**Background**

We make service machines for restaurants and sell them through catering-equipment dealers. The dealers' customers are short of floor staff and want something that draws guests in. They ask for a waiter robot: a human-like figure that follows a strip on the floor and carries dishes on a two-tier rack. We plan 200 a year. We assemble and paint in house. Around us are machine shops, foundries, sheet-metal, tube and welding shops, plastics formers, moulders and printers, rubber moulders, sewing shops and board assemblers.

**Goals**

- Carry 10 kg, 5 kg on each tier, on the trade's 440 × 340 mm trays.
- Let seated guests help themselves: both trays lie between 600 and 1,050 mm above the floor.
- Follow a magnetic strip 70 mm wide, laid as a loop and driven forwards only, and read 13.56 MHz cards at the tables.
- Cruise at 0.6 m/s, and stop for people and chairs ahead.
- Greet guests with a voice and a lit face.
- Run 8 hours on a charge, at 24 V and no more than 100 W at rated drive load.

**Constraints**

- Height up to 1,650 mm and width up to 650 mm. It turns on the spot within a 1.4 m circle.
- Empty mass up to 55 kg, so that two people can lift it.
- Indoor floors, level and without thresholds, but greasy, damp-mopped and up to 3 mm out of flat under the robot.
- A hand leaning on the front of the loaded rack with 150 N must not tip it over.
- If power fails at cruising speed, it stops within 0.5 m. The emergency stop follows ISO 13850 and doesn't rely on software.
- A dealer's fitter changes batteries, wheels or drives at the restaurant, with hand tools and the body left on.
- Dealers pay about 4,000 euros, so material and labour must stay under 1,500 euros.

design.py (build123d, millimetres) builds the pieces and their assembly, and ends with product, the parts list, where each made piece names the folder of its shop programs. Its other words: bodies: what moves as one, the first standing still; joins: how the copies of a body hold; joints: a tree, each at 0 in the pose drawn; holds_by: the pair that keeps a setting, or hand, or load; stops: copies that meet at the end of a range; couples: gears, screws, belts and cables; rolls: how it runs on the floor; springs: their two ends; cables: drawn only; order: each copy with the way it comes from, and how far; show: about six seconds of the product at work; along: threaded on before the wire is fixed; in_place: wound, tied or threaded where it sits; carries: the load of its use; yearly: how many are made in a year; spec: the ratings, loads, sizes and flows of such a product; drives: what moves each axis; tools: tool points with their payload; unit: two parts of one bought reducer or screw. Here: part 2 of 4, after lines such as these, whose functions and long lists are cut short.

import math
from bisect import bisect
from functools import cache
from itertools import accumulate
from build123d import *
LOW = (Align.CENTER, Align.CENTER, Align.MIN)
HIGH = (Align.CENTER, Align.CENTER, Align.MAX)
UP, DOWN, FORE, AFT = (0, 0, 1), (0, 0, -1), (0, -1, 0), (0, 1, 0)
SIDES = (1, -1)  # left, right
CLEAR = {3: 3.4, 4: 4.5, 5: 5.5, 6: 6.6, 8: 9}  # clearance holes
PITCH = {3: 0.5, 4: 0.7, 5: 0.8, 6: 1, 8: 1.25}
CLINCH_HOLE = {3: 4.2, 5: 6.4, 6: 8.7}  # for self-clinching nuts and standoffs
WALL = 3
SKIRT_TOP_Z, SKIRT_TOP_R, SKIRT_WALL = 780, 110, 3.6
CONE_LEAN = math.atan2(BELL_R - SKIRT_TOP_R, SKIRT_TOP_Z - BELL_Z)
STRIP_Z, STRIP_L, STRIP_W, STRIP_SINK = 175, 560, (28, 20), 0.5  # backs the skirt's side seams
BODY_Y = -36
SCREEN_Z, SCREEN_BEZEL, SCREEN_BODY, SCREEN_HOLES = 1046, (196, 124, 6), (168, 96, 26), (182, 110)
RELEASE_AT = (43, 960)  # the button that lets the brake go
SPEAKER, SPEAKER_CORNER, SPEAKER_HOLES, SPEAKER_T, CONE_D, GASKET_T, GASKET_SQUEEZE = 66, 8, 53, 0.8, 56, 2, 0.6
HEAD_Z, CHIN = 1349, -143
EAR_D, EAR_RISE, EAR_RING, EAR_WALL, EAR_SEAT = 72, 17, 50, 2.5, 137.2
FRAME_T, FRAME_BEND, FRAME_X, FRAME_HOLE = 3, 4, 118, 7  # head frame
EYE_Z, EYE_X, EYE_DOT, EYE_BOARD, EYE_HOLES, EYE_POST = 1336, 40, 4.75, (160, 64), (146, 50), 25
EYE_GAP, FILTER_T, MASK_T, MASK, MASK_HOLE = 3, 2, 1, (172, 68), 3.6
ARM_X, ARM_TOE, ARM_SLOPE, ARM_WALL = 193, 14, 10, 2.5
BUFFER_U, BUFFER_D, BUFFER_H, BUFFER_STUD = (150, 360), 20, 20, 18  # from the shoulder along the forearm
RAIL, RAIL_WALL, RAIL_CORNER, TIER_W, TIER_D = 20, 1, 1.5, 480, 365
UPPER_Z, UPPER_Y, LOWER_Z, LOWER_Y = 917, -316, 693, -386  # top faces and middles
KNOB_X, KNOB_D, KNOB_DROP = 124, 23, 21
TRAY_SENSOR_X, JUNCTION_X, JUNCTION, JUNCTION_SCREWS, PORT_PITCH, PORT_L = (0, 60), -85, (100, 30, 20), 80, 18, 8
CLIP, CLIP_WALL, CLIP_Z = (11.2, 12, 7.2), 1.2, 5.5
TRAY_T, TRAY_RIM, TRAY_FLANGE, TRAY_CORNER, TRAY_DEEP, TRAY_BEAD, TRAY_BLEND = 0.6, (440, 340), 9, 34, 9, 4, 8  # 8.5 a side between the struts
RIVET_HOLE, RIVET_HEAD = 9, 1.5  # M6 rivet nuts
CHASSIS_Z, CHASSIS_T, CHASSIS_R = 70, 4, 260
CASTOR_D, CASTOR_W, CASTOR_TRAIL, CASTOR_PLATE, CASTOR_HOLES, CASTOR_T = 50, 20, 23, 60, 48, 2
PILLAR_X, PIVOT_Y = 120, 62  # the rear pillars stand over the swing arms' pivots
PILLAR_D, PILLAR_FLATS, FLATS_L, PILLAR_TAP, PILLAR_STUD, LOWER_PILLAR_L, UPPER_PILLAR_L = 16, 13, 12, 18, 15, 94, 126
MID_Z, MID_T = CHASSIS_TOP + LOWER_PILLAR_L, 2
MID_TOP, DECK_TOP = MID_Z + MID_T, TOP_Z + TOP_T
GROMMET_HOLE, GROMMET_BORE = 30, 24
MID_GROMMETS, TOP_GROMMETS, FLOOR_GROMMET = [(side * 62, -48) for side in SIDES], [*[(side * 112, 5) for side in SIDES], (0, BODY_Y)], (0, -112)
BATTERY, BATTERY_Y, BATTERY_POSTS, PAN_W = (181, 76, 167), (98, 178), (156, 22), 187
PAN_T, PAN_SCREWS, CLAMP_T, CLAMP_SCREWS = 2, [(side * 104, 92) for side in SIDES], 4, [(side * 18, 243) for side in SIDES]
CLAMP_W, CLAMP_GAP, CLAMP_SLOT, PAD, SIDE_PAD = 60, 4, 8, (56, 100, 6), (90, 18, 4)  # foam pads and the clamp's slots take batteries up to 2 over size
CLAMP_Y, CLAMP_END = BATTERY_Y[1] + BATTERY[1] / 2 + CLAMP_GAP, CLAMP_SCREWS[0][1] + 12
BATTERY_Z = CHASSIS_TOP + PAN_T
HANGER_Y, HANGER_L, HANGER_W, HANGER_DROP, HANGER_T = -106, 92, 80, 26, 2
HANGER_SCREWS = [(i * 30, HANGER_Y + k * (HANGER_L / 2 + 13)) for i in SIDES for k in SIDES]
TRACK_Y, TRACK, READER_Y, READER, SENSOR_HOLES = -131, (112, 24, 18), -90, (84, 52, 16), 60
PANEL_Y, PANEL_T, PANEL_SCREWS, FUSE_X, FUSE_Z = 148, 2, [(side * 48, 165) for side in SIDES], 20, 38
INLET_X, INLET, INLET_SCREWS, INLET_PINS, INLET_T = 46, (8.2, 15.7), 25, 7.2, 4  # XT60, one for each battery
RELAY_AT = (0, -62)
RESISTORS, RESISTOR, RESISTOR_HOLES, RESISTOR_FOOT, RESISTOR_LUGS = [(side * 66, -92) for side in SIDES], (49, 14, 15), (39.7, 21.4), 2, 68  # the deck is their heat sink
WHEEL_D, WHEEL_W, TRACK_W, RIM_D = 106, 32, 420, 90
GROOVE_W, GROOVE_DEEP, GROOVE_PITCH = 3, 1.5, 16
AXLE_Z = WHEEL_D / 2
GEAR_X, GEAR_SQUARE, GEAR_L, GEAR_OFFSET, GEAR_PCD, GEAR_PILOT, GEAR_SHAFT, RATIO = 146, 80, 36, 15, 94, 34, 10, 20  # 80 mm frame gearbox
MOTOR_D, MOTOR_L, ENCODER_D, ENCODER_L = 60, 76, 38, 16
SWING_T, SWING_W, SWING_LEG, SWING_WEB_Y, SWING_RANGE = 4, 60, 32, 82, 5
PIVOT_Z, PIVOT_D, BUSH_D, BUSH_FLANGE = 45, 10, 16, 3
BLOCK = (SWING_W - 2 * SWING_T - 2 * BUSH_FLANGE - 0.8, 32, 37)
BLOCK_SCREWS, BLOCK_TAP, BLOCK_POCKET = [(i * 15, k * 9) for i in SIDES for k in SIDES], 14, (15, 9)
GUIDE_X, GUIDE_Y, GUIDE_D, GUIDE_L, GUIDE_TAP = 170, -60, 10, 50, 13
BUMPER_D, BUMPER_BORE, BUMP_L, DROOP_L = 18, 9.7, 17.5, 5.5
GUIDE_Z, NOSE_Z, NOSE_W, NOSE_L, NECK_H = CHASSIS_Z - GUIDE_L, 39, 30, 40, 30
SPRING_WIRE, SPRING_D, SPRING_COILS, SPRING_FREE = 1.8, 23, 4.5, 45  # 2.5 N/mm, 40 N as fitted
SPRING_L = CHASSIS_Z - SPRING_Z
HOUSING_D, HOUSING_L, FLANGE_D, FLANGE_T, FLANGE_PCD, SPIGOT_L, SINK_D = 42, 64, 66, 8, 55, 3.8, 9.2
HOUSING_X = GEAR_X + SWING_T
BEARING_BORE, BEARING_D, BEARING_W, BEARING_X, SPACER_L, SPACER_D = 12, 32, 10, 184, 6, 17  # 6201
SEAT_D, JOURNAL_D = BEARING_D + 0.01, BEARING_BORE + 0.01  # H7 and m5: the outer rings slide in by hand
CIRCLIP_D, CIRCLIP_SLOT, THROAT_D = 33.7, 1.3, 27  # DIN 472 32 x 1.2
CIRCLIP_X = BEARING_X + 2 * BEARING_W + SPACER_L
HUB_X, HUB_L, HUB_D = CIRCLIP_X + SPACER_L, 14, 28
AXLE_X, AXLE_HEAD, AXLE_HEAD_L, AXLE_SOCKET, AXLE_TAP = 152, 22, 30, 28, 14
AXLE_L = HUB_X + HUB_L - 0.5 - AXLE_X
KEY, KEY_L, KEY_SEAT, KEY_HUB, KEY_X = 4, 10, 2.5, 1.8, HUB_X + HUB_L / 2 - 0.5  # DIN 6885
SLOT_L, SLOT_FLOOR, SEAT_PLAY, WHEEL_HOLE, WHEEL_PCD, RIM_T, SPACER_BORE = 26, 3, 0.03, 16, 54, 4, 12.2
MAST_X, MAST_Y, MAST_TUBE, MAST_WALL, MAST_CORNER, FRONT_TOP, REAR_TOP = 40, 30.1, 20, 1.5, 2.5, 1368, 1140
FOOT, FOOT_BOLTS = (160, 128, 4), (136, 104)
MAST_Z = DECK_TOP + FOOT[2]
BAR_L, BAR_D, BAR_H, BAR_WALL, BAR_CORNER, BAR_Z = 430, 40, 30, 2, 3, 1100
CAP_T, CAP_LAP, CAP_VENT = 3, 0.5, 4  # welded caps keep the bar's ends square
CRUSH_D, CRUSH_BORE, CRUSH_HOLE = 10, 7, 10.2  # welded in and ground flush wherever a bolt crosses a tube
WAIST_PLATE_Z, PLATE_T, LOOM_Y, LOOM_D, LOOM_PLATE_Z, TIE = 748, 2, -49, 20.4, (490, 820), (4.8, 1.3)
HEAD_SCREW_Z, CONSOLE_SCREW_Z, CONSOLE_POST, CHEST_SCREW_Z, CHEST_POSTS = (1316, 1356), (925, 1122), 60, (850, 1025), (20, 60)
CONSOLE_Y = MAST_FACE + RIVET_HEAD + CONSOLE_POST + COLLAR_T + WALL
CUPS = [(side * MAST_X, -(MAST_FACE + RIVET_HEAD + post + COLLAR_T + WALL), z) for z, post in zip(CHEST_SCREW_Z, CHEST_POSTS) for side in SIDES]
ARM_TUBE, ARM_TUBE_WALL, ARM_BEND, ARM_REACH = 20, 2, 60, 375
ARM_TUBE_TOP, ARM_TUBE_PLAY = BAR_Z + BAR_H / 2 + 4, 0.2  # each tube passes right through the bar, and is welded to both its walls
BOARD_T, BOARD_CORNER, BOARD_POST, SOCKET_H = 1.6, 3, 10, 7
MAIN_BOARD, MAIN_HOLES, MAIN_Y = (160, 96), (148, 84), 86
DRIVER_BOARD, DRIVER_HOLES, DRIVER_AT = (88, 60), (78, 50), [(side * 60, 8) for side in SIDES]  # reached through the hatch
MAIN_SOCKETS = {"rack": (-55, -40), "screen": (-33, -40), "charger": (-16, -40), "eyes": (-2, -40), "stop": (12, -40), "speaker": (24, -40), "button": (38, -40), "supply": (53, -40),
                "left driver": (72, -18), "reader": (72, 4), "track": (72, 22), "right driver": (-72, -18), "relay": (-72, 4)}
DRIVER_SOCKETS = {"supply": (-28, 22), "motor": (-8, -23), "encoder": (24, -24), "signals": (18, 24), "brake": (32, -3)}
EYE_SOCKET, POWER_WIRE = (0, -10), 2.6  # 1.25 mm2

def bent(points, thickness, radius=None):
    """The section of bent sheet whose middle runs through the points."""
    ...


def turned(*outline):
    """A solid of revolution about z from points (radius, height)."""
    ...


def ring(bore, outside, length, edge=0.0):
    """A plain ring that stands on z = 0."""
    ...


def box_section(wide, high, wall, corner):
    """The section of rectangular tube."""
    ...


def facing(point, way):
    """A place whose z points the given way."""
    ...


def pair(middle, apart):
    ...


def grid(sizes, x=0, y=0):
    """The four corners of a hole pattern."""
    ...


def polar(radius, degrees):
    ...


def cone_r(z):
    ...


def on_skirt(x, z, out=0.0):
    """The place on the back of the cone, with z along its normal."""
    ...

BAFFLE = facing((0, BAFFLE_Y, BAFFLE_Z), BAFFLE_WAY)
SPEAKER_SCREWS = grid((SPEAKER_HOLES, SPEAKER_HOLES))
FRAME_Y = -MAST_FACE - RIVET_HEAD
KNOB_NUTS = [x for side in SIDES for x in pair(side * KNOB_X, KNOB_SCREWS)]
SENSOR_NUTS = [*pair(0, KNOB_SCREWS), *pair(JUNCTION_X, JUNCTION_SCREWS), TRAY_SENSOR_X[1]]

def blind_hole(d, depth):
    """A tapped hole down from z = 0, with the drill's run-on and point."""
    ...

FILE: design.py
def make_pillar(length, stud):
    """Tapped M8 at its top; at its foot tapped too, or with a stud that screws into the pillar below."""
    with BuildPart() as pillar:
        Cylinder(PILLAR_D / 2, length, align=LOW)
        chamfer(pillar.edges().filter_by(GeomType.CIRCLE), 0.5)
        add(Pos(0, 0, length) * blind_hole(8, PILLAR_TAP), mode=Mode.SUBTRACT)
        if stud:
            add(turned((0, 0), (3, 0), (3, -2), (4, -2), (4, 1 - stud), (3, -stud), (0, -stud)))
        else:
            add(Rot(180, 0, 0) * blind_hole(8, PILLAR_TAP), mode=Mode.SUBTRACT)
        with Locations(*[(0, side * (PILLAR_FLATS / 2 + 2), length / 2) for side in SIDES]):
            Box(PILLAR_D, 4, FLATS_L, mode=Mode.SUBTRACT)  # spanner flats
    return pillar.part


def make_guide_post():
    with BuildPart() as post:
        Cylinder(GUIDE_D / 2, GUIDE_L, align=LOW)
        chamfer(post.edges().filter_by(GeomType.CIRCLE), 0.5)
        add(Pos(0, 0, GUIDE_L) * blind_hole(6, GUIDE_TAP), mode=Mode.SUBTRACT)
        add(Rot(180, 0, 0) * blind_hole(6, GUIDE_TAP), mode=Mode.SUBTRACT)
    return post.part


def make_battery_pad(size):
    """Drawn before it is squeezed; its sticky top is z = 0."""
    with BuildPart() as pad:
        Box(*size, align=(Align.CENTER, Align.MIN, Align.MAX))
    return pad.part


def make_battery_tray():
    x, front = PAN_W / 2 + PAN_T / 2, BATTERY_Y[0] - BATTERY[1] / 2 - 0.5 - PAN_T / 2
    with BuildPart() as tray:
        with BuildSketch(Plane.XZ.offset(-108)):  # side walls
            add(bent([(-x, 26), (-x, PAN_T / 2), (x, PAN_T / 2), (x, 26)], PAN_T))
        extrude(amount=-96)
        with BuildSketch(Plane.YZ):  # front wall
            add(bent([(front, 26), (front, PAN_T / 2), (80, PAN_T / 2)], PAN_T))
        extrude(amount=70, both=True)
        with BuildSketch():
            with Locations((0, PAN_SCREWS[0][1])):
                RectangleRounded(2 * PAN_SCREWS[0][0] + 16, 24, 4)
            with Locations((0, 100)):
                Rectangle(140, 100, align=(Align.CENTER, Align.MIN))
                RectangleRounded(CLAMP_W, CLAMP_END - 100, 4, align=(Align.CENTER, Align.MIN))
        extrude(amount=PAN_T)
        with BuildSketch():
            with Locations(*PAN_SCREWS, *CLAMP_SCREWS):
                Circle(CLEAR[4] / 2)
            with Locations((0, sum(BATTERY_Y) / 2)):
                RectangleRounded(110, 90, 10)
        extrude(amount=PAN_T, mode=Mode.SUBTRACT)
    return tray.part


def make_battery_clamp():
    back, top = CLAMP_Y + CLAMP_T / 2, BATTERY[2] + CLAMP_GAP + CLAMP_T / 2
    with BuildPart() as clamp:
        with BuildSketch(Plane.YZ):
            add(bent([(CLAMP_END, CLAMP_T / 2), (back, CLAMP_T / 2), (back, top), (BATTERY_Y[0] + 8, top)], CLAMP_T))
        extrude(amount=CLAMP_W / 2, both=True)
        with BuildSketch():
            with Locations(*CLAMP_SCREWS):
                SlotCenterToCenter(CLAMP_SLOT, CLEAR[4], rotation=90)
        extrude(amount=CLAMP_T, mode=Mode.SUBTRACT)
    return clamp.part


def make_sensor_hanger():
    """Aluminium, so that it leaves the strip's field alone. Its flanges' top is z = 0."""
    y, top, low = HANGER_L / 2, -HANGER_T / 2, HANGER_T / 2 - HANGER_DROP
    with BuildPart() as hanger:
        with BuildSketch(Plane.YZ):
            add(bent([(-y - 21, top), (-y, top), (-y, low), (y, low), (y, top), (y + 21, top)], HANGER_T))
        extrude(amount=HANGER_W / 2, both=True)
        with BuildSketch():
            with Locations(*[(x, at - HANGER_Y) for x, at in HANGER_SCREWS]):
                Circle(CLEAR[4] / 2)
            with Locations(*[(side * SENSOR_HOLES / 2, at - HANGER_Y) for side in SIDES for at in (TRACK_Y, READER_Y)]):
                SlotCenterToCenter(6, CLEAR[4])  # to centre the sensors on the strip
            with Locations(*[(0, at - HANGER_Y) for at in (TRACK_Y, READER_Y)]):
                Circle(7)  # for their leads
        extrude(amount=-HANGER_DROP, mode=Mode.SUBTRACT)
    return hanger.part


def make_service_panel():
    """Carries fuse, breaker and the batteries' inlets behind the hatch. Its origin is under its front face."""
    with BuildPart() as panel:
        with BuildSketch(Plane.YZ):
            add(bent([(PANEL_T / 2, 58), (PANEL_T / 2, PANEL_T / 2), (26, PANEL_T / 2)], PANEL_T))
        extrude(amount=57, both=True)
        with Locations(*[(x, y - PANEL_Y) for x, y in PANEL_SCREWS]):
            Cylinder(CLEAR[4] / 2, 4 * PANEL_T, mode=Mode.SUBTRACT)
        with Locations(*[(side * FUSE_X, 0, FUSE_Z) for side in SIDES]):
            Cylinder(6.1, 4 * PANEL_T, rotation=(90, 0, 0), mode=Mode.SUBTRACT)
        with BuildSketch(Plane.XZ):
            with Locations(*[(side * INLET_X, FUSE_Z) for side in SIDES]):
                RectangleRounded(INLET[0] + 0.6, INLET[1] + 0.6, 0.5)
                with GridLocations(1, INLET_SCREWS, 1, 2):
                    Circle(CLEAR[3] / 2)
        extrude(amount=-PANEL_T, mode=Mode.SUBTRACT)
    return panel.part


# ---------------------------------------------------------------- drives

GEAR_SCREWS = [(x, y + GEAR_OFFSET) for x, y in (polar(GEAR_PCD / 2, a) for a in (45, 135, 225, 315))]
FLANGE_SCREWS = [polar(FLANGE_PCD / 2, a) for a in (45, 135, 225, 315)]


def make_left_swing_arm():
    """Its origin is on the floor under the gearbox's face. A leg folds inward round the pivot block, and the nose outward under the spring."""
    low, high, web, ear = PIVOT_Z - SWING_LEG / 2, PIVOT_Z + SWING_LEG / 2, SWING_WEB_Y + SWING_T / 2, 1.5 * SWING_T - SWING_W
    half, fold, root = GEAR_SQUARE / 2 + 2, NOSE_Z + 2 * SWING_T, SWING_WEB_Y - 1.5 * SWING_T
    heel, nose = pair(GUIDE_Y, NOSE_W)
    neck, relief = fold + 4, heel + SWING_T + 1
    with BuildPart() as arm:
        with BuildSketch(Plane.YZ) as cheek:
            Polygon((nose, neck + NECK_H), (nose, fold), (heel, fold), (heel, neck), (relief, neck), (relief, 23), (half, 23), (half + 8, low), (root, low), (root, high), (half + 8, high), (half, high + 8),
                    (half, 110), (-half, 110), (-half, neck + NECK_H), align=None)
            fillet(cheek.vertices().filter_by(lambda v: v.X != root and v.Y != fold), 2)
        extrude(amount=SWING_T)
        with BuildSketch(Plane.XY.offset(low)):  # leg
            add(bent([(SWING_T / 2, root - 2), (SWING_T / 2, web), (ear, web), (ear, PIVOT_Y - 12)], SWING_T))
        extrude(amount=SWING_LEG)
        with BuildSketch(Plane.XZ.offset(-nose)):  # nose
            add(bent([(SWING_T / 2, fold + 2), (SWING_T / 2, NOSE_Z), (NOSE_L, NOSE_Z)], SWING_T))
        extrude(amount=-NOSE_W)
        with BuildSketch(Plane.YZ):
            holes = {PIVOT_D: [(PIVOT_Y, PIVOT_Z - AXLE_Z)], HOUSING_D + 0.3: [(0, 0)], CLEAR[5]: GEAR_SCREWS, CLEAR[4]: FLANGE_SCREWS}
            for d, places in holes.items():
                with Locations(*[(y, AXLE_Z + z) for y, z in places]):
                    Circle(d / 2)
        extrude(amount=SWING_W, both=True, mode=Mode.SUBTRACT)
        with Locations(*[facing((0, y, AXLE_Z + z), (-1, 0, 0)) for y, z in FLANGE_SCREWS]):
            Cone(0, SINK_D / 2, SINK_D / 2, align=HIGH, mode=Mode.SUBTRACT)  # the heads lie under the gearbox
        with BuildSketch(Plane.XY.offset(NOSE_Z)):
            with Locations((GUIDE_X - GEAR_X, GUIDE_Y)):
                SlotCenterToCenter(2, GUIDE_D + 2, rotation=90)
        extrude(amount=SWING_T, both=True, mode=Mode.SUBTRACT)
    return arm.part


def make_right_swing_arm():
    with BuildPart() as arm:
        add(make_left_swing_arm())
        mirror(about=Plane.YZ, mode=Mode.REPLACE)
    return arm.part


def make_drive_spring():
    """Stands on the swing arm's nose, round the guide post and its bump stop, and bears under the chassis plate."""
    return ring(SPRING_D - 2 * SPRING_WIRE, SPRING_D, SPRING_L)


def make_pivot_block():
    """Hangs under the chassis plate from z = 0."""
    with BuildPart() as block:
        Box(*BLOCK, align=HIGH)
        with Locations((0, 0, PIVOT_Z - CHASSIS_Z)):
            Cylinder(BUSH_D / 2, BLOCK[0], rotation=(0, 90, 0), mode=Mode.SUBTRACT)
        chamfer(block.edges().filter_by(GeomType.CIRCLE), 0.4)
        Cylinder(BLOCK_POCKET[0] / 2, BLOCK_POCKET[1], align=HIGH, mode=Mode.SUBTRACT)  # for the head of the pillar's screw
        with Locations(*BLOCK_SCREWS):
            add(blind_hole(6, BLOCK_TAP), mode=Mode.SUBTRACT)
    return block.part


def make_bearing_housing():
    """Its flange stands on z = 0; the spigot passes through the swing arm and takes the gearbox's pilot."""
    body, seat, groove = HOUSING_D / 2, BEARING_X - HOUSING_X, CIRCLIP_X - HOUSING_X
    with BuildPart() as housing:
        add(turned((GEAR_PILOT / 2 + 0.5, -SPIGOT_L), (body - 0.5, -SPIGOT_L), (body, 0.5 - SPIGOT_L), (body, 0), (FLANGE_D / 2, 0), (FLANGE_D / 2, FLANGE_T), (body, FLANGE_T), (body, HOUSING_L - 0.5), (body - 0.5, HOUSING_L),
                   (SEAT_D / 2 + 0.5, HOUSING_L), (SEAT_D / 2, HOUSING_L - 0.5), (SEAT_D / 2, groove + CIRCLIP_SLOT), (CIRCLIP_D / 2, groove + CIRCLIP_SLOT), (CIRCLIP_D / 2, groove), (SEAT_D / 2, groove),
                   (SEAT_D / 2, seat), (THROAT_D / 2, seat), (THROAT_D / 2, 0), (GEAR_PILOT / 2, 0), (GEAR_PILOT / 2, 0.5 - SPIGOT_L)))
        with Locations(*FLANGE_SCREWS):
            Cylinder(4 / 2, FLANGE_T, align=LOW, mode=Mode.SUBTRACT)  # M4
    return housing.part


def make_axle():
    """Its head, at z = 0, takes the gearbox's shaft and key; the wheel slides on."""
    head, journal, seat = AXLE_HEAD / 2, JOURNAL_D / 2, (BEARING_BORE - SEAT_PLAY) / 2
    shoulder, socket = BEARING_X - AXLE_X, GEAR_SHAFT / 2
    with BuildPart() as axle:
        add(turned((socket + 0.5, 0), (head - 0.5, 0), (head, 0.5), (head, AXLE_HEAD_L), (SPACER_D / 2, AXLE_HEAD_L), (SPACER_D / 2, shoulder), (journal, shoulder), (journal, CIRCLIP_X - AXLE_X), (seat, CIRCLIP_X - AXLE_X + 1),
                   (seat, AXLE_L - 0.5), (seat - 0.5, AXLE_L), (0, AXLE_L), (0, AXLE_SOCKET + 1.8), (socket, AXLE_SOCKET), (socket, 0.5)))
        add(Pos(0, 0, AXLE_L) * blind_hole(5, AXLE_TAP), mode=Mode.SUBTRACT)
        with BuildSketch(Plane.XZ.offset(-SLOT_FLOOR)):  # slot for the gearbox's key
            SlotOverall(2 * SLOT_L, KEY, rotation=90)
        extrude(amount=-head, mode=Mode.SUBTRACT)
        with BuildSketch(Plane.XZ.offset(KEY_SEAT - BEARING_BORE / 2)):  # keyway for the wheel
            with Locations((0, KEY_X - AXLE_X)):
                SlotOverall(KEY_L, KEY, rotation=90)
        extrude(amount=-KEY, mode=Mode.SUBTRACT)
    return axle.part


RIM_Z = TRACK_W / 2 - WHEEL_W / 2 - HUB_X


def rim_outline(middle):
    """The rim from its inner edge to its outer, with the two grooves that key the tyre."""
    rim, floor, (outer, inner) = RIM_D / 2, RIM_D / 2 - GROOVE_DEEP, pair(middle, WHEEL_W)
    grooves = [point for z in pair(middle, GROOVE_PITCH)[::-1] for end, start in [pair(z, GROOVE_W)] for point in ((rim, start), (floor, start), (floor, end), (rim, end))]
    return [(rim - 0.5, inner), (rim, inner + 0.5), *grooves, (rim, outer - 0.5), (rim - 0.5, outer)]


def make_wheel():
    """Dished, so that the tyre runs over the outer bearing. The hub's inner face is z = 0."""
    rim, bore, outer = RIM_D / 2, BEARING_BORE / 2, RIM_Z + WHEEL_W
    with BuildPart() as wheel:
        add(turned((bore, 0), (rim - RIM_T, 0), (rim - RIM_T, RIM_Z), *rim_outline(RIM_Z + WHEEL_W / 2), (HUB_D / 2, outer), (HUB_D / 2, HUB_L - 0.5), (HUB_D / 2 - 0.5, HUB_L), (bore + 0.5, HUB_L), (bore, HUB_L - 0.5)))
        with BuildSketch():
            Rectangle(bore + KEY_HUB, KEY, align=(Align.MIN, Align.CENTER))
            with PolarLocations(WHEEL_PCD / 2, 6):
                Circle(WHEEL_HOLE / 2)
        extrude(amount=HUB_L, mode=Mode.SUBTRACT)
    return wheel.part


def make_tyre():
    """Oil-proof rubber, vulcanised on to the blasted and primed rim and into its grooves."""
    with BuildPart() as tyre:
        with BuildSketch(Plane.XZ) as section:
            with BuildLine():
                ThreePointArc((WHEEL_D / 2 - 1, -WHEEL_W / 2), (WHEEL_D / 2, 0), (WHEEL_D / 2 - 1, WHEEL_W / 2))
                Polyline((WHEEL_D / 2 - 1, WHEEL_W / 2), *rim_outline(0)[::-1], (WHEEL_D / 2 - 1, -WHEEL_W / 2))
            make_face()
            fillet(section.vertices().group_by(Axis.X)[-1], 3)
        revolve(axis=Axis.Z)
    return tyre.part


def make_spacer():
    return ring(SPACER_BORE, SPACER_D, SPACER_L)


def make_bump_stop():
    return ring(BUMPER_BORE, BUMPER_D, BUMP_L)


def make_droop_stop():
    return ring(BUMPER_BORE, BUMPER_D, DROOP_L)


def make_gearbox():
    """Its mounting face is z = 0, and its output is on the z axis."""
    with BuildPart() as case:
        with BuildSketch():
            with Locations((0, GEAR_OFFSET)):
                RectangleRounded(GEAR_SQUARE, GEAR_SQUARE, 6)
        extrude(amount=-GEAR_L)
        Cylinder(GEAR_PILOT / 2 - 0.02, 3, align=LOW)
        with Locations((0, GEAR_OFFSET, -12)):
            Cylinder(37, GEAR_L - 12, align=HIGH, mode=Mode.SUBTRACT)  # the gears' room
        Cylinder(GEAR_SHAFT / 2 + 0.03, 30, mode=Mode.SUBTRACT)
        with Locations(*GEAR_SCREWS):
            Cylinder(5 / 2, 12, align=HIGH, mode=Mode.SUBTRACT)
    return case.part


def make_gearbox_output():
    with BuildPart() as shaft:
        r = GEAR_SHAFT / 2 - 0.01
        add(turned((0, -30), (10.8, -30), (10.8, -12.1), (r, -12.1), (r, 3.1), (7, 3.1), (7, 4.1), (r, 4.1), (r, 31.5), (r - 0.5, 32), (0, 32)))
        with BuildSketch(Plane.XZ.offset(KEY_SEAT - GEAR_SHAFT / 2)):  # its key
            with Locations((0, 20)):
                SlotOverall(20, KEY - 0.03, rotation=90)
        extrude(amount=-KEY)
    return shaft.part


def make_motor():
    """Its flange's face is z = 0."""
    with BuildPart() as motor:
        with BuildSketch():
            RectangleRounded(GEAR_SQUARE, GEAR_SQUARE, 6)
        extrude(amount=-8)
        Cylinder(MOTOR_D / 2, MOTOR_L, align=HIGH)
        chamfer(motor.faces().sort_by(Axis.Z)[0].edges(), 2)
        with Locations((0, 0, -8)):
            Cylinder(20.5, MOTOR_L - 16, align=HIGH, mode=Mode.SUBTRACT)  # between the magnets
        Cylinder(3.03, MOTOR_L, align=HIGH, mode=Mode.SUBTRACT)
        with Locations((0, MOTOR_D / 2, 14 - MOTOR_L)):
            Box(14, 12, 10)  # brush holder, where the leads leave
    return motor.part


def make_armature():
    return turned((0, 16), (4, 16), (4, 0.2), (3, 0.2), (3, -8.2), (8, -8.2), (20, -16), (20, -52), (8, -56), (8, 8.2 - MOTOR_L), (3, 8.2 - MOTOR_L), (3, -MOTOR_L - 6), (13, -MOTOR_L - 6), (13, -MOTOR_L - 7), (0, -MOTOR_L - 7))


def make_encoder():
    """Its open end, z = 0, sits on the motor's tail over the slotted disc."""
    with BuildPart() as cover:
        Cylinder(ENCODER_D / 2, ENCODER_L, align=HIGH)
        with Locations((0, ENCODER_D / 2, -ENCODER_L / 2)):
            Box(14, 10, 8)  # socket
        Cylinder(14, ENCODER_L - 3, align=HIGH, mode=Mode.SUBTRACT)
    return cover.part


def make_bush():
    seat = (BUSH_D + 0.04) / 2  # s7
    return turned((PIVOT_D / 2, BUSH_FLANGE), (11, BUSH_FLANGE), (11, 0), (seat, 0), (seat, -6.6), (seat - 0.4, -7), (PIVOT_D / 2, -7))


def make_pivot_screw():
    """ISO 7379; its head bears at z = 0."""
    r = PIVOT_D / 2 - 0.02
    with BuildPart() as screw:
        add(turned((0, 7), (7.4, 7), (8, 6.4), (8, 0), (r, 0), (r, -SWING_W), (4, -SWING_W), (4, -SWING_W - 12.3), (3.3, -SWING_W - 13), (0, -SWING_W - 13)))
        with BuildSketch(Plane.XY.offset(7)):
            RegularPolygon(2.5, 6, major_radius=False)
        extrude(amount=-4.2, mode=Mode.SUBTRACT)
    return screw.part


def make_circlip():
    with BuildPart() as clip:
        with BuildSketch():
            Circle(CIRCLIP_D / 2)
            with Locations((0, -0.6)):
                Circle(CIRCLIP_D / 2 - 2.6, mode=Mode.SUBTRACT)
            with Locations((-5.8, -12.8), (5.8, -12.8)):
                Circle(2.7)
                Circle(1.25, mode=Mode.SUBTRACT)
            Rectangle(6.6, CIRCLIP_D, align=(Align.CENTER, Align.MAX), mode=Mode.SUBTRACT)
        extrude(amount=1.2)
    return clip.part


def make_key():
    with BuildPart() as key:
        with BuildSketch():
            SlotOverall(KEY_L, KEY)
        extrude(amount=KEY)
    return key.part


def make_castor_plate():
    """Its top is z = 0; the wheel trails toward +y."""
    with BuildPart() as plate:
        with BuildSketch():
            RectangleRounded(CASTOR_PLATE, CASTOR_PLATE, 5)
            with GridLocations(CASTOR_HOLES, CASTOR_HOLES, 2, 2):
                Circle(3.1, mode=Mode.SUBTRACT)
        extrude(amount=-CASTOR_T)
        add(turned((0, -CASTOR_T), (14.4, -CASTOR_T), (18.4, -5.6), (4, -5.6), (4, -12.2), (5.8, -12.2), (3.6, -14), (0, -14)))  # upper ball race and king pin
    return plate.part


CASTOR_AXLE = CASTOR_D / 2 - CHASSIS_Z


def make_castor_fork():
    with BuildPart() as fork:
        with BuildSketch(Plane.XZ):
            add(bent([(-13.5, -60), (-13.5, -11), (13.5, -11), (13.5, -60)], CASTOR_T, 3))
        extrude(amount=CASTOR_D, both=True)
        with BuildSketch(Plane.YZ):
            with Locations((CASTOR_TRAIL, CASTOR_AXLE)):
                Circle(7.8)
            Polygon((-20, -10), (-20, -18), (CASTOR_TRAIL - 5, CASTOR_AXLE - 6), (CASTOR_TRAIL + 7.5, CASTOR_AXLE + 2), (20, -10), align=None)
        extrude(amount=CASTOR_D, both=True, mode=Mode.INTERSECT)
        add(turned((0, -10), (20, -10), (18.4, -5.7), (0, -5.7)))  # lower ball race
        Cylinder(4.1, 30, mode=Mode.SUBTRACT)
        with Locations(Location((0, CASTOR_TRAIL, CASTOR_AXLE), (0, 90, 0))):
            Cylinder(3, 37)
        for side in SIDES:  # bolt head and nut
            with BuildSketch(Plane((side * 14.5, CASTOR_TRAIL, CASTOR_AXLE), z_dir=(side, 0, 0))):
                RegularPolygon(4.8, 6, major_radius=False)
            extrude(amount=3.9)
    return fork.part


def make_castor_wheel():
    with BuildPart() as wheel:
        Cylinder(CASTOR_D / 2, CASTOR_W)
        fillet(wheel.edges().filter_by(GeomType.CIRCLE), 3.2)
        with Locations((0, 0, -CASTOR_W / 2), (0, 0, CASTOR_W / 2)):
            Cylinder(0.33 * CASTOR_D, 0.6 * CASTOR_W, mode=Mode.SUBTRACT)
        Cylinder(7.4, 24.6)
        Cylinder(3.1, 30, mode=Mode.SUBTRACT)
    return wheel.part


# ---------------------------------------------------------------- mast and yoke

def make_upright(nuts, top):
    """Holes for rivet nuts on its -y side, and one right through for the shoulder bar's bolt."""
    with BuildPart() as upright:
        with BuildSketch():
            add(box_section(MAST_TUBE, MAST_TUBE, MAST_WALL, MAST_CORNER))
        extrude(amount=top - MAST_Z)
        with Locations(*[(0, -MAST_TUBE / 2, z - MAST_Z) for z in nuts]):
            Cylinder(RIVET_HOLE / 2, 6, rotation=(90, 0, 0), mode=Mode.SUBTRACT)
        with Locations((0, 0, BAR_Z - MAST_Z)):
            Cylinder(CRUSH_HOLE / 2, 2 * MAST_TUBE, rotation=(90, 0, 0), mode=Mode.SUBTRACT)
    return upright.part


def make_rung():
    with BuildPart() as rung:
        with BuildSketch():
            add(box_section(MAST_TUBE, MAST_TUBE, MAST_WALL, MAST_CORNER))
        extrude(amount=MAST_Y - MAST_TUBE / 2, both=True)
    return rung.part


def make_mast_foot():
    with BuildPart() as foot:
        with BuildSketch():
            RectangleRounded(*FOOT[:2], 10)
            Circle(20, mode=Mode.SUBTRACT)
            with Locations(*grid(FOOT_BOLTS)):
                Circle(CLEAR[6] / 2, mode=Mode.SUBTRACT)
        extrude(amount=FOOT[2])
    return foot.part


def make_waist_plate():
    """Ties the uprights together and centres the top of the skirt."""
    with BuildPart() as plate:
        with BuildSketch():
            Circle(cone_r(WAIST_PLATE_Z + PLATE_T) - SKIRT_WALL / math.cos(CONE_LEAN) - 0.6)
            with Locations(*grid((2 * MAST_X, 2 * MAST_Y), 0, BODY_Y)):
                RectangleRounded(MAST_TUBE + 0.3, MAST_TUBE + 0.3, MAST_CORNER, mode=Mode.SUBTRACT)
            with Locations((0, LOOM_Y)):
                Circle(GROMMET_HOLE / 2, mode=Mode.SUBTRACT)
            with Locations((0, 56)):
                SlotOverall(130, 56, mode=Mode.SUBTRACT)
        extrude(amount=PLATE_T)
    return plate.part


def make_crush_tube(length):
    return ring(CRUSH_BORE, CRUSH_D, length)


def make_loom_plate():
    """Welded between the front uprights; a cable tie through its slots takes the loom's weight off the plugs."""
    with BuildPart() as plate:
        with BuildSketch():
            Rectangle(2 * MAST_X - MAST_TUBE, 24)
            with GridLocations(LOOM_D + TIE[1], 1, 2, 1):
                SlotOverall(TIE[0] + 3.2, 3, rotation=90, mode=Mode.SUBTRACT)
        extrude(amount=PLATE_T)
    return plate.part


def make_cable_tie():
    """Closed round the loom, which runs along z, and captive in the slots of its plate. Its head is left off"""
    with BuildPart() as tie:
        with BuildSketch():
            for out, mode in ((TIE[1], Mode.ADD), (0, Mode.SUBTRACT)):
                Circle(LOOM_D / 2 + out, mode=mode)
                Rectangle(LOOM_D + 2 * out, LOOM_D / 2 + PLATE_T + out, align=(Align.CENTER, Align.MAX), mode=mode)
        extrude(amount=TIE[0] / 2, both=True)
    return tie.part


def make_shoulder_bar():
    with BuildPart() as bar:
        with BuildSketch(Plane.YZ):
            add(box_section(BAR_D, BAR_H, BAR_WALL, BAR_CORNER))
        extrude(amount=BAR_L / 2, both=True)
        with Locations(*[(side * MAST_X, 0) for side in SIDES]):
            Cylinder(CRUSH_HOLE / 2, 2 * BAR_D, rotation=(90, 0, 0), mode=Mode.SUBTRACT)
        with BuildSketch():
            for side in SIDES:
                with Locations((side * ARM_X, 0)):
                    RectangleRounded(ARM_TUBE + ARM_TUBE_PLAY, ARM_TUBE + ARM_TUBE_PLAY, BAR_CORNER, rotation=-side * ARM_TOE)
        extrude(amount=BAR_H, both=True, mode=Mode.SUBTRACT)
    return bar.part


def make_bar_cap():
    """Laps on the end of the bar's walls, and leaves a corner for the weld."""
    with BuildPart() as cap:
        with BuildSketch():
            RectangleRounded(BAR_D - 2 * (BAR_WALL - CAP_LAP), BAR_H - 2 * (BAR_WALL - CAP_LAP), BAR_CORNER - BAR_WALL + CAP_LAP)
            Circle(CAP_VENT / 2, mode=Mode.SUBTRACT)
        extrude(amount=CAP_T)
    return cap.part


# ---------------------------------------------------------------- electrics

def make_board(size, holes):
    with BuildPart() as board:
        with BuildSketch():
            RectangleRounded(*size, BOARD_CORNER)
            with Locations(*grid(holes)):
                Circle(1.6, mode=Mode.SUBTRACT)
        extrude(amount=BOARD_T)
    return board.part


def make_main_board():
    return make_board(MAIN_BOARD, MAIN_HOLES)


def make_driver_board():
    return make_board(DRIVER_BOARD, DRIVER_HOLES)


def make_eye_board():
    return make_board(EYE_BOARD, EYE_HOLES)


def make_battery():
    with BuildPart() as battery:
        Box(*BATTERY, align=LOW)
        chamfer(battery.edges().group_by(Axis.Z)[0] + battery.edges().group_by(Axis.Z)[-1], 2)
        with Locations(*[(side * BATTERY_POSTS[0] / 2, BATTERY_POSTS[1], BATTERY[2]) for side in SIDES]):
            Cylinder(6, 4, align=LOW)  # terminals with their M5 bolts
            Cylinder(4, 8, align=LOW)
    return battery.part


def make_floor_sensor(size):
    """Its top is z = 0, with two M4 holes and the gland for its lead."""
    with BuildPart() as sensor:
        Box(*size, align=HIGH)
        fillet(sensor.edges().filter_by(Axis.Z), 3)
        Cylinder(4.5, 6, align=LOW)
        with Locations(*[(side * SENSOR_HOLES / 2, 0) for side in SIDES]):
            Cylinder(4 / 2, 8, align=HIGH, mode=Mode.SUBTRACT)
    return sensor.part

def make_relay():
    """Lies on its side; its origin is the hole in its mounting tab, and its blades point to +y."""
    with BuildPart() as relay:
        with Locations((0, 22)):
            Box(28, 26, 28, align=LOW)
        fillet(relay.edges().filter_by(Axis.Y), 2)
        with Locations((0, 3)):
            Box(16, 20, 2, align=LOW)
        with Locations(*[(x, 39, 14 + z) for x, z in grid((16, 16))]):
            Box(6.3, 10, 0.8)
        Cylinder(CLEAR[4] / 2, 6, mode=Mode.SUBTRACT)
    return relay.part


def make_brake_resistor():
    """Lies along x on z = 0, with two feet and a solder lug at each end."""
    with BuildPart() as resistor:
        Box(*RESISTOR, align=LOW)
        chamfer(resistor.edges().filter_by(Axis.X).group_by(Axis.Z)[-1], 3)
        with Locations((0, 0, RESISTOR[2] / 2)):
            Cylinder(1.5, RESISTOR_LUGS + 4, rotation=(0, 90, 0))
        with BuildSketch():
            with Locations(*[(end * RESISTOR_HOLES[0] / 2, end * RESISTOR_HOLES[1] / 2) for end in SIDES]):
                Rectangle(9, 8)
                Circle(1.6, mode=Mode.SUBTRACT)
        extrude(amount=RESISTOR_FOOT)
    return resistor.part


def make_battery_inlet():
    """Its flange, with two M3 nuts in it, lies behind the panel at z = 0; the shroud passes through, and takes the plug of a battery's leads."""
    with BuildPart() as inlet:
        with BuildSketch():
            SlotOverall(34, 16, rotation=90)
            with GridLocations(1, INLET_SCREWS, 1, 2):
                Circle(3 / 2, mode=Mode.SUBTRACT)
        extrude(amount=-INLET_T)
        Box(*INLET, 8, align=LOW)
        Box(INLET[0] - 1.6, INLET[1] - 1.6, 8, align=LOW, mode=Mode.SUBTRACT)
        with GridLocations(1, INLET_PINS, 1, 2):
            Cylinder(1.75, 7, align=LOW)
            Cylinder(2.2, 2 * INLET_T, align=HIGH)  # solder cups
    return inlet.part


def make_panel_unit(wide, high, deep, knob):
    """Fuse holder or breaker: its shoulder lies behind the panel at z = 0, and its M12 neck passes through."""
    with BuildPart() as unit:
        Box(wide, high, deep, align=HIGH)
        fillet(unit.edges().filter_by(Axis.Z), 3)
        Cylinder(6, 9, align=LOW)
        Cylinder(knob / 2, 17, align=LOW)
        with Locations((-5, 0, -deep), (5, 0, -deep)):
            Box(0.8, 6.3, 8, align=HIGH)
    return unit.part


def make_panel_nut(d, flats, high):
    with BuildPart() as nut:
        with BuildSketch():
            RegularPolygon(flats / 2, 6, major_radius=False)
            Circle(d / 2, mode=Mode.SUBTRACT)
        extrude(amount=high)
    return nut.part


def make_screen():
    """The back of its bezel is z = 0. It comes out to the rear, and its window then lets a hand reach the buttons."""
    with BuildPart() as screen:
        with BuildSketch():
            RectangleRounded(*SCREEN_BEZEL[:2], 6)
        extrude(amount=SCREEN_BEZEL[2])
        chamfer(screen.edges().group_by(Axis.Z)[-1], 1.5)
        with BuildSketch():
            RectangleRounded(*SCREEN_BODY[:2], 4)
        extrude(amount=-SCREEN_BODY[2])
        with Locations((0, 0, SCREEN_BEZEL[2])):
            Box(154, 86, 1.5, align=HIGH, mode=Mode.SUBTRACT)
        with Locations(*grid(SCREEN_HOLES)):
            Cylinder(CLEAR[3] / 2, SCREEN_BEZEL[2], align=LOW, mode=Mode.SUBTRACT)
    return screen.part


def make_stop_body():
    """Its collar seats on the panel at z = 0."""
    with BuildPart() as body:
        add(turned((0, 5), (9.2, 5), (9.2, 11), (13.8, 11), (14.75, 10), (14.75, 0), (11, 0), (11, -13), (0, -13)))
    return body.part


def make_stop_head():
    with BuildPart() as head:
        with Locations((0, 0, 20)):
            Cylinder(20, 19, align=LOW)
        fillet(head.edges().group_by(Axis.Z)[-1], 9.5)
        with Locations((0, 0, 10)):
            Cylinder(9, 12, align=LOW)
    return head.part


def make_stop_contacts():
    with BuildPart() as contacts:
        with Locations((0, 0, -13)):
            Box(29.5, 29.5, 6, align=HIGH)
            Box(19.7, 38, 34, align=HIGH)
    return contacts.part


def make_push_button():
    return turned((0, 2.3), (7.25, 2.3), (7.25, 1.6), (8.45, 1.6), (8.45, 2), (10.2, 2), (11, 1.2), (11, 0), (9.5, 0), (9.5, -16), (8.5, -16), (8.5, -30), (5, -30), (5, -37), (0, -37))


def make_charge_socket():
    """Its flange lies behind the panel at z = 0."""
    with BuildPart() as socket:
        add(turned((0, 2), (6.6, 2), (6.6, 11.5), (8, 11.5), (8, 0), (9.5, 0), (9.5, -2.5), (8, -2.5), (8, -7.5), (5, -7.5), (5, -12), (0, -12)))
        with PolarLocations(3.8, 3):
            Cylinder(1, 9, align=LOW)
    return socket.part


def make_speaker():
    """The back of its flange is z = 0."""
    with BuildPart() as speaker:
        with BuildSketch():
            RectangleRounded(SPEAKER, SPEAKER, SPEAKER_CORNER)
            with GridLocations(SPEAKER_HOLES, SPEAKER_HOLES, 2, 2):
                Circle(1.8, mode=Mode.SUBTRACT)
        extrude(amount=SPEAKER_T)
        add(turned((0, 0), (29.8, 0), (25.5, -19), (22.5, -19), (22.5, -33), (0, -33)))  # basket and magnet
        add(turned((0, 1), (CONE_D / 2, 1), (9.6, -15), (0, -12)), mode=Mode.SUBTRACT)  # cone and dust cap
    return speaker.part


def make_speaker_gasket():
    """Drawn before it is squeezed; its sticky top is z = 0."""
    with BuildPart() as gasket:
        with BuildSketch():
            RectangleRounded(SPEAKER, SPEAKER, SPEAKER_CORNER)
            Circle(CONE_D / 2 + 0.5, mode=Mode.SUBTRACT)
            with Locations(*SPEAKER_SCREWS):
                Circle(CLEAR[3] / 2, mode=Mode.SUBTRACT)
        extrude(amount=-GASKET_T)
    return gasket.part


def make_grommet(panel):
    """Its small lip is pushed through the hole, and springs out below z = 0."""
    inside, neck = GROMMET_BORE / 2, GROMMET_HOLE / 2
    return turned((inside, -2.2), (neck, -2.2), (neck + 2, -1), (neck + 2, 0), (neck, 0), (neck, panel), (neck + 3.5, panel), (neck + 3.5, panel + 2.2), (inside, panel + 2.2))


def make_buffer():
    """Its stud points down from z = 0, and its top is tapped."""
    with BuildPart() as buffer:
        Cylinder(BUFFER_D / 2, BUFFER_H, align=LOW)
        Cylinder(6 / 2, BUFFER_STUD, align=HIGH)
        with Locations((0, 0, BUFFER_H)):
            Cylinder(6 / 2, 6, align=HIGH, mode=Mode.SUBTRACT)
    return buffer.part


# ---------------------------------------------------------------- fasteners

# Every screw without a lock nut is set with medium threadlocker, except those in plastics and their inserts.
HEADS = {"ISO4762": {3: (5.5, 3), 4: (7, 4), 5: (8.5, 5), 6: (10, 6), 8: (13, 8)}, "ISO7380": {3: (5.7, 1.65), 4: (7.6, 2.2), 5: (9.5, 2.75), 6: (10.5, 3.3)}, "ISO10642": {4: (8.96, 2.48)}}
SCREWS = {"Castor bolt": ("ISO7380", 6, 12), "Pillar screw": ("ISO4762", 8, 16), "Post screw": ("ISO7380", 6, 12), "Block screw": ("ISO4762", 6, 16), "Gearbox screw": ("ISO4762", 5, 12),
          "Housing screw": ("ISO10642", 4, 12), "Wheel screw": ("ISO7380", 5, 12), "Hanger screw": ("ISO4762", 4, 6), "Sensor screw": ("ISO4762", 4, 8), "Tray screw": ("ISO4762", 4, 6),
          "Clamp screw": ("ISO4762", 4, 10), "Board screw": ("ISO4762", 3, 6), "Relay screw": ("ISO4762", 4, 12), "Panel screw": ("ISO4762", 4, 12), "Mast bolt": ("ISO4762", 6, 16), "Speaker screw": ("ISO7380", 3, 12),
          "Skirt screw": ("ISO4762", 4, 8), "Hatch screw": ("ISO7380", 4, 8), "Yoke bolt": ("ISO4762", 6, 90), "Skid screw": ("ISO4762", 6, 60), "Rack screw": ("ISO7380", 6, 6),
          "Head screw": ("ISO7380", 6, 20), "Ear screw": ("ISO7380", 5, 30), "Torso screw": ("ISO7380", 6, 16), "Screen screw": ("ISO7380", 3, 10), "Eye screw": ("ISO4762", 3, 12),
          "Tray sensor screw": ("ISO7380", 6, 25), "Knob screw": ("ISO7380", 6, 20), "Junction screw": ("ISO7380", 6, 35), "Resistor screw": ("ISO4762", 3, 8), "Inlet screw": ("ISO4762", 3, 6)}


@cache
def screw(name):
    standard, d, length = SCREWS[name]
    wide, high = HEADS[standard][d]
    head = {"ISO4762": [(0, high), (0.45 * wide, high), (wide / 2, 0.9 * high), (wide / 2, 0), (d / 2, 0)],
            "ISO7380": [(0, high), (0.38 * d, high), (0.36 * wide, 0.7 * high), (wide / 2, 0.15 * high), (wide / 2, 0), (d / 2, 0)],
            "ISO10642": [(0, 0), (wide / 2, 0), (d / 2, -high)]}[standard]
    with BuildPart() as bolt:
        add(turned(*head, (d / 2, 0.6 - length), (d / 2 - 0.6, -length), (0, -length)))
        with BuildSketch(Plane.XY.offset(head[0][1])):
            RegularPolygon((0.4 if standard == "ISO4762" else 0.31) * d, 6, major_radius=False)
        extrude(amount=-0.55 * high, mode=Mode.SUBTRACT)
    return bolt.part


def make_lock_nut(d):
    flats, high, collar = {3: (5.5, 2.4, 4), 4: (7, 3.2, 5), 6: (10, 5.2, 7), 8: (13, 6.8, 9.2)}[d]
    with BuildPart() as nut:
        add(make_panel_nut(d, flats, high))
        add(turned((d / 2, high), (0.47 * flats, high), (0.4 * flats, collar), (d / 2, collar)))
    return nut.part


def make_clinch_nut(d):
    """Stands on the sheet at z = 0, with its shank in the hole."""
    wide, high = {3: (6.3, 1.5), 5: (8.7, 2), 6: (11, 4)}[d]
    return turned((d / 2, high), (wide / 2, high), (wide / 2, 0), (CLINCH_HOLE[d] / 2, 0), (CLINCH_HOLE[d] / 2, -0.9), (d / 2, -0.9))


def make_insert(d, length):
    with BuildPart() as insert:
        Cylinder(d / 2 + 0.5, length, align=HIGH)
        Cylinder(d / 2, length, align=HIGH, mode=Mode.SUBTRACT)
    return insert.part


def make_rivet_nut():
    return turned((3.2, RIVET_HEAD), (6.5, RIVET_HEAD), (6.5, 0), (RIVET_HOLE / 2, 0), (RIVET_HOLE / 2, -14), (3, -14), (3, -7.5), (3.2, -7.5))


def make_standoff(d, flats, length, stud, depth):
    with BuildPart() as standoff:
        with BuildSketch():
            RegularPolygon(flats / 2, 6, major_radius=False)
        extrude(amount=length)
        Cylinder(d / 2, stud, align=HIGH)
        with Locations((0, 0, length)):
            Cylinder(d / 2, depth, align=HIGH, mode=Mode.SUBTRACT)
    return standoff.part


# ---------------------------------------------------------------- places

BODY = Pos(0, BODY_Y, 0)
HEAD = Pos(0, BODY_Y, HEAD_Z)
DRIVE = {side: Location(Plane((0, 0, AXLE_Z), x_dir=(0, side, 0), z_dir=(side, 0, 0))) for side in SIDES}  # z runs outward along the axle, y up
LIMB = {side: Location((side * ARM_X, BODY_Y, 0), (0, 0, -side * ARM_TOE)) for side in SIDES}
TIERS = ((UPPER_Y, UPPER_Z), (LOWER_Y, LOWER_Z))
RAIL_X, RAIL_Y = (TIER_W - RAIL) / 2, (TIER_D - RAIL) / 2
KNOBS = [(side * KNOB_X, LOWER_Y - RAIL_Y, LOWER_Z - RAIL) for side in SIDES]
TRAY_SENSORS = [(x, y + RAIL_Y, z - RAIL) for x, (y, z) in zip(TRAY_SENSOR_X, TIERS)]
SENSOR_Y, SENSOR_Z, UPPER_RAIL_Y = LOWER_Y + RAIL_Y, LOWER_Z - RAIL - RIVET_HEAD, UPPER_Y + RAIL_Y
RACK_NUTS = {"Knob rail-1": [(x, LOWER_Y - RAIL_Y, LOWER_Z - RAIL) for x in KNOB_NUTS], "Sensor rail-1": [(x, SENSOR_Y, LOWER_Z - RAIL) for x in SENSOR_NUTS], "Rear rail-1": TRAY_SENSORS[:1]}
CLIPS = [*[(f"Side rail-{n}", Plane((side * (RAIL_X - RAIL / 2), y, LOWER_Z - RAIL + CLIP_Z), UP, (-side, 0, 0))) for n, side in zip((3, 4), SIDES) for y in pair(LOWER_Y - 10, 130)],
         *[("Sensor rail-1", Plane((x, SENSOR_Y - RAIL / 2, LOWER_Z - RAIL + CLIP_Z), UP, FORE)) for x in (35, 180)],
         *[("Rear rail-1", Plane((x, UPPER_RAIL_Y - RAIL / 2, UPPER_Z - RAIL + CLIP_Z), UP, FORE)) for x in (-95, -185)],
         *[("Rack post-2", Plane((-RAIL_X, SENSOR_Y + RAIL / 2, z), (1, 0, 0), AFT)) for z in (720, 830)]]
BACK_Y = BODY_Y + CONSOLE_Y
TORSO_SEATS = [*[facing((side * MAST_X, BACK_Y, z), AFT) for side in SIDES for z in CONSOLE_SCREW_Z], *[BODY * facing(cup, FORE) for cup in CUPS]]
ACROSS_SEAM = [Rot(0, 0, turn) * Rot(90, 0, 0) for turn in (0, 180)]  # stands a rib up, on the left and on the right
EYE_Y = BODY_Y + FRAME_Y - FRAME_T
EYE_PLACE = facing((0, EYE_Y - EYE_POST, EYE_Z), FORE)
FILTER_PLACE = EYE_PLACE * Pos(0, 0, BOARD_T + EYE_GAP)
MAIN_PLACE = Pos(0, MAIN_Y, DECK_TOP + BOARD_POST)
DRIVER_PLACES = [Pos(x, y, MID_TOP + BOARD_POST) for x, y in DRIVER_AT]
MAIN_POSTS = grid(MAIN_HOLES, 0, MAIN_Y)
STRIP_PLACES = [Rot(0, 0, side * 90) * on_skirt(0, STRIP_Z, -SKIRT_WALL - STRIP_SINK) * Rot(180, 0, 0) for side in SIDES]
SPEAKER_PLACE = BODY * BAFFLE * Pos(0, 0, GASKET_SQUEEZE - WALL - GASKET_T - SPEAKER_T)
INLET_PLACES = [facing((side * INLET_X, PANEL_Y, DECK_TOP + FUSE_Z), AFT) for side in SIDES]
EAR_PLACES = [facing((side * EAR_SEAT, BODY_Y, HEAD_Z), (side, 0, 0)) for side in SIDES]
DISH_LIFT = TRAY_T - TRAY_DEEP


# ---------------------------------------------------------------- leads

def lead(d, colour, *corners):
    """A cable in straight runs, whose corners are rounded at four diameters. A corner that isn't on the frame names its body first."""
    bodies = [c[0] if isinstance(c[0], str) else "frame" for c in corners]
    points = [Vector(*c[-3:]) for c in corners]
    runs = [b - a for a, b in zip(points, points[1:])]
    through = [(bodies[0], points[0], runs[0])]
    for k, (before, after) in enumerate(zip(runs, runs[1:]), 1):
        room = min(before.length / (1.02 if k == 1 else 2.02), after.length / (1.02 if k == len(runs) - 1 else 2.02))
        cut = min(max(4 * d * math.tan(math.radians(before.get_angle(after)) / 2), d), room)
        through += [(bodies[k], points[k] - before.normalized() * cut, before), (bodies[k], points[k] + after.normalized() * cut, after)]
    through.append((bodies[-1], points[-1], runs[-1]))
    return {"d": d, "finish": f"{colour} PVC", "through": [[body, [round(v, 2) for v in p], [round(v, 3) for v in way.normalized()]] for body, p, way in through]}


def socket(place, spot, rise, pin=0):
    """A lead's end in a socket, and its first corner so far above the board."""
    return [tuple((place * Pos(spot[0] + pin, spot[1], BOARD_T + z)).position) for z in (SOCKET_H, rise)]


def climb(name, turn, rise, top, out=7.5):
    """From a socket of the main board into the mast, and up its place in the loom."""
    x, y = polar(out, turn)
    start = socket(MAIN_PLACE, MAIN_SOCKETS[name], rise)
    return [*start, (x, 20, start[1][2] + 30), (x, LOOM_Y + y, start[1][2] + 60), (x, LOOM_Y + y, top)]


def descend(name, side, x, y, rise, low, pin=0):
    """From a socket of the main board down through a grommet of the top deck, so far off its middle."""
    start = socket(MAIN_PLACE, MAIN_SOCKETS[name], rise, pin)
    hole = side * (TOP_GROMMETS[0][0] + x), TOP_GROMMETS[0][1] + y
    return [*start, (*hole, start[1][2]), (*hole, low)]


def battery_lead(k, pole):
    """From the plus (1) or minus (-1) post of a battery to the plug that it shares with the other lead. They stay on the battery when it comes out."""
    side = 2 * k - 1
    x, y, z = side * pole * BATTERY_POSTS[0] / 2, BATTERY_Y[k] + side * BATTERY_POSTS[1], BATTERY_Z + BATTERY[2] + 8
    plug_x, plug_z, behind = side * INLET_X, DECK_TOP + FUSE_Z - side * pole * INLET_PINS / 2, PANEL_Y + 38 - 3 * side * pole
    return lead(POWER_WIRE, "red" if pole > 0 else "black", (x, y, z), (x, y, z + 22), (plug_x, behind, z + 22 + 20 * k), (plug_x, behind, plug_z), (plug_x, PANEL_Y + 7, plug_z))


def inlet_pin(k, pole, out):
    """A lead's end in a solder cup of a battery's inlet, and its first corner."""
    side = 2 * k - 1
    return [(side * INLET_X, PANEL_Y - 2 * INLET_T - y, DECK_TOP + FUSE_Z - side * pole * INLET_PINS / 2) for y in (0, out)]


def tab(x, out):
    """A lead's end on a tab of the fuse holder or the breaker, and its first corner."""
    return [(x, PANEL_Y - 38 - y, DECK_TOP + FUSE_Z) for y in (0, out)]


def blade(x, z, out):
    """A lead's end on a blade of the relay, and its first corner."""
    return [(RELAY_AT[0] + x, RELAY_AT[1] + 44 + y, MID_TOP + 14 + z) for y in (0, out)]


def drive_leads(side, name, place):
    """Supply, signals, motor and encoder of one driver; the last two hang in a loop that follows the swing arm."""
    swing, (x, y), motor_z = f"{name} swing", MID_GROMMETS[side < 0], AXLE_Z + GEAR_OFFSET
    brush, disc = side * (GEAR_X - GEAR_L - MOTOR_L + 14), side * (GEAR_X - GEAR_L - MOTOR_L - ENCODER_L / 2)
    plus, minus = (socket(place, DRIVER_SOCKETS["supply"], rise, pin)[::-1] for rise, pin in ((46, -2), (88, 2)))
    motor, encoder, signals = (socket(place, DRIVER_SOCKETS[key], rise) for key, rise in (("motor", 36), ("encoder", 30), ("signals", 58)))
    source, hole = inlet_pin(0, -1, 56 + 6 * side), (side * (TOP_GROMMETS[0][0] - 8), TOP_GROMMETS[0][1] + 2)
    return [lead(POWER_WIRE, "red", *blade(8, 8, 17), (8, blade(8, 8, 17)[1][1], plus[0][2]), *plus),
            lead(POWER_WIRE, "black", *source, (*source[1][:2], DECK_TOP + 70), (*hole, DECK_TOP + 70), (*hole, minus[0][2]), *minus),
            lead(5, "grey", *descend(f"{name} driver", side, -5, -5, 30, signals[1][2]), *signals[::-1]),
            lead(5, "black", *motor, (x - 5, y - 4, motor[1][2]), (x - 5, y - 4, MID_Z - 20), (x, y - 48, MID_Z - 28),
                 (x, y - 48, motor_z + 35), (swing, brush, -40, motor_z + 35), (swing, brush, -5, motor_z + 35)),
            lead(4, "grey", *encoder, (x + 6, y, encoder[1][2]), (x + 6, y, MID_Z - 20), (x - side * 14, y + 24, MID_Z - 44), (swing, disc, 0, motor_z + 52), (swing, disc, 0, motor_z + 24))]


def brake_leads(side, place):
    """From one driver's brake socket to both lugs of its resistor, and up the middle of the loom to the release button."""
    (x, y), off = RESISTORS[side < 0], side * 2.2
    start, button_x, top = socket(place, DRIVER_SOCKETS["brake"], 76, 4), RELEASE_AT[0] + off, RELEASE_AT[1] + 38 + off
    return [*[lead(POWER_WIRE, "white", *socket(place, DRIVER_SOCKETS["brake"], 66, 2 * end - 4), *[(x + end * RESISTOR_LUGS / 2, y, MID_TOP + z) for z in (66, RESISTOR[2] / 2 + 1.5)]) for end in SIDES],
            lead(4, "white", *start, (off, BODY_Y, start[1][2]), (off, BODY_Y, MAST_Z + 20), (off, LOOM_Y - 1.5, MAST_Z + 60), (off, LOOM_Y - 1.5, top),
                 (off, 16, top), (button_x, 16, top), (button_x, 16, RELEASE_AT[1]), (button_x, BACK_Y - 37, RELEASE_AT[1]))]


def port(k, out):
    """A lead's last corner, and its end in a socket of the junction box."""
    return [(JUNCTION_X + k * PORT_PITCH, SENSOR_Y - JUNCTION[1] / 2 - PORT_L - y, SENSOR_Z - JUNCTION[2] / 2) for y in (out, 0)]


def rack_leads():
    """The lead from the main board, and one from each sensor, plug into the junction box. The first lies loose in the right arm, from its open top to the rear notch, and draws its successor in."""
    off = (RAIL + CLIP[2]) / 2
    side_x, post_y, low, high, pod_z, box_z = RAIL_X - off, SENSOR_Y + off, LOWER_Z - RAIL + CLIP_Z, UPPER_Z - RAIL + CLIP_Z, SENSOR_Z - KNOB_DROP, SENSOR_Z - JUNCTION[2] / 2
    arm = arm_way((0, -27, 1100), (0, -27, 985), (0, -52, 885), (-4, -88, 884), (-15, -112, 874), (-15, -134, 873), (-15, -152, 891))
    box_x, loop_y = JUNCTION_X - JUNCTION[0] / 2 - PORT_L, SENSOR_Y - 80
    left, right = ([(x, y + 12, pod_z), (x, y + 36, pod_z), (side * side_x, y + 60, low)] for side, (x, y, z) in zip(SIDES, KNOBS))
    return [lead(4, "black", *climb("rack", 240, 56, 1045), (-95, -48, 1045), (-120, -66, 1100), *arm, (2 - RAIL_X, post_y, 891), (2 - RAIL_X, post_y, box_z - 4), (box_x - 30, SENSOR_Y, box_z), (box_x, SENSOR_Y, box_z)),
            lead(3, "black", (-9, UPPER_RAIL_Y - 26, 891), (-40, UPPER_RAIL_Y - 26, 891), (-70, UPPER_RAIL_Y - off, high), (4 - side_x, UPPER_RAIL_Y - off, high), (-2 - RAIL_X, post_y, 858),
                 (-2 - RAIL_X, post_y, pod_z), (-190, port(-2, 20)[0][1], box_z), *port(-2, 20)),
            lead(3, "black", *right, (-side_x, loop_y, low), (port(-1, 0)[0][0], loop_y, low), *port(-1, 22)),
            lead(3, "black", *left, (side_x, SENSOR_Y - off, low), (10, SENSOR_Y - off, low), (-30, loop_y, low), (JUNCTION_X, loop_y, low), *port(0, 22)),
            lead(3, "black", *[(TRAY_SENSOR_X[1], y, SENSOR_Z - 5) for y in (SENSOR_Y - 30, port(1, 34)[0][1])], *port(1, 34)),
            lead(3, "black", (-KNOB_D / 2, SENSOR_Y, pod_z), (-25, SENSOR_Y, pod_z), (-25, *port(2, 20)[0][1:]), *port(2, 20))]


def arm_way(*points):
    """Corners inside the right arm, from its own coordinates."""
    return [tuple((LIMB[-1] * Pos(*p)).position) for p in points]


# ---------------------------------------------------------------- lists for the product

def copies(name, count, first=1):
    return [f"{name}-{first + k}" for k in range(count)]


def own(name, count, k):
    """The copies of a piece that belong to the left (k = 0) or the right (k = 1)."""
    return copies(name, count, 1 + k * count)


def put(what, way=UP, travel=30):
    return {"put": [what] if isinstance(what, str) else what, "from": list(way), "travel": travel}


def slip(what, *moves):
    return {"put": [what] if isinstance(what, str) else what, "path": [list(move) for move in moves]}


def group(name, first, *steps):
    return {"group": name, "steps": [{"put": [first]}, *steps]}


def thread(d, start, end, male=False, pitch=None):
    """A thread between two points, or between two heights on the piece's z axis."""
    return {"male": male, "d": d, "pitch": pitch or PITCH[d], "from": list(start) if isinstance(start, tuple) else [0, 0, start], "to": list(end) if isinstance(end, tuple) else [0, 0, end]}


def made(material, finish, *names, **more):
    return {name: {"folder": name.lower().replace(" ", "_"), "material": material, "finish": finish, **more} for name in names}


def bought(what, material, finish, grams, *threads, **more):
    return {"bought": what, "material": material, "finish": finish, "grams": grams, **({"threads": list(threads)} if threads else {}), **more}


def drive_steps(side, k, name):
    """One drive is built aside, and goes in from below against its spring."""
    out, back, n = (side, 0, 0), (-side, 0, 0), k + 1
    inner, outer, spacers, bushes = (own(piece, 2, k) for piece in ("Inner ring", "Outer ring", "Spacer", "Pivot bush"))
    return [group(f"{name} axle", f"Axle-{n}", put([inner[0], outer[0]], out, 50), put(spacers[0], out, 40), put([inner[1], outer[1]], out, 40)),
            group(f"{name} housing", f"Bearing housing-{n}", put(f"@{name} axle", out, 70), put(f"Circlip-{n}", out)),
            group(f"{name} wheel", f"Wheel-{n}", {"put": [f"Tyre-{n}"], "in_place": "poured"}),
            group(f"{name} pivot", f"Pivot block-{n}", put(bushes[0], (1, 0, 0), 12), put(bushes[1], (-1, 0, 0), 12)),
            group(f"{name} drive", f"{name.capitalize()} swing arm-1", put(f"@{name} housing", out, 80), put(own("Housing screw", 4, k), back, 20),
                  put([f"{piece}-{n}" for piece in GEAR_MOTOR_PARTS], back, 40), put(own("Gearbox screw", 4, k), out, 80), put(spacers[1], out), put(f"Wheel key-{n}", UP, 10),
                  put(f"@{name} wheel", out, 45), put(f"Wheel washer-{n}", out, 10), put(f"Wheel screw-{n}", out, 15),
                  put(f"@{name} pivot", UP, 90), put(f"Pivot screw-{n}", out, 90), put(f"Pivot nut-{n}", back, 15)),
            put(f"@{name} drive", DOWN, 130), put(own("Block screw", 4, k), UP, 20)]


def arm_steps(k):
    """Ribs and shells close round one arm tube; the buffers are screwed in after painting."""
    n, toe = k + 1, math.radians(ARM_TOE) * SIDES[k]
    across, along = Vector(math.cos(toe), -math.sin(toe), 0), (math.sin(toe), math.cos(toe), 0)
    return [put(f"Upper rib-{n}", along, 60), put(f"Wrist rib-{n}", DOWN, 60), put(f"Arm left half-{n}", across, 45), put(f"Arm right half-{n}", -across, 45), put(own("Buffer", 2, k), UP, 45)]


HANDS = [(1, 0, "left"), (-1, 1, "right")]
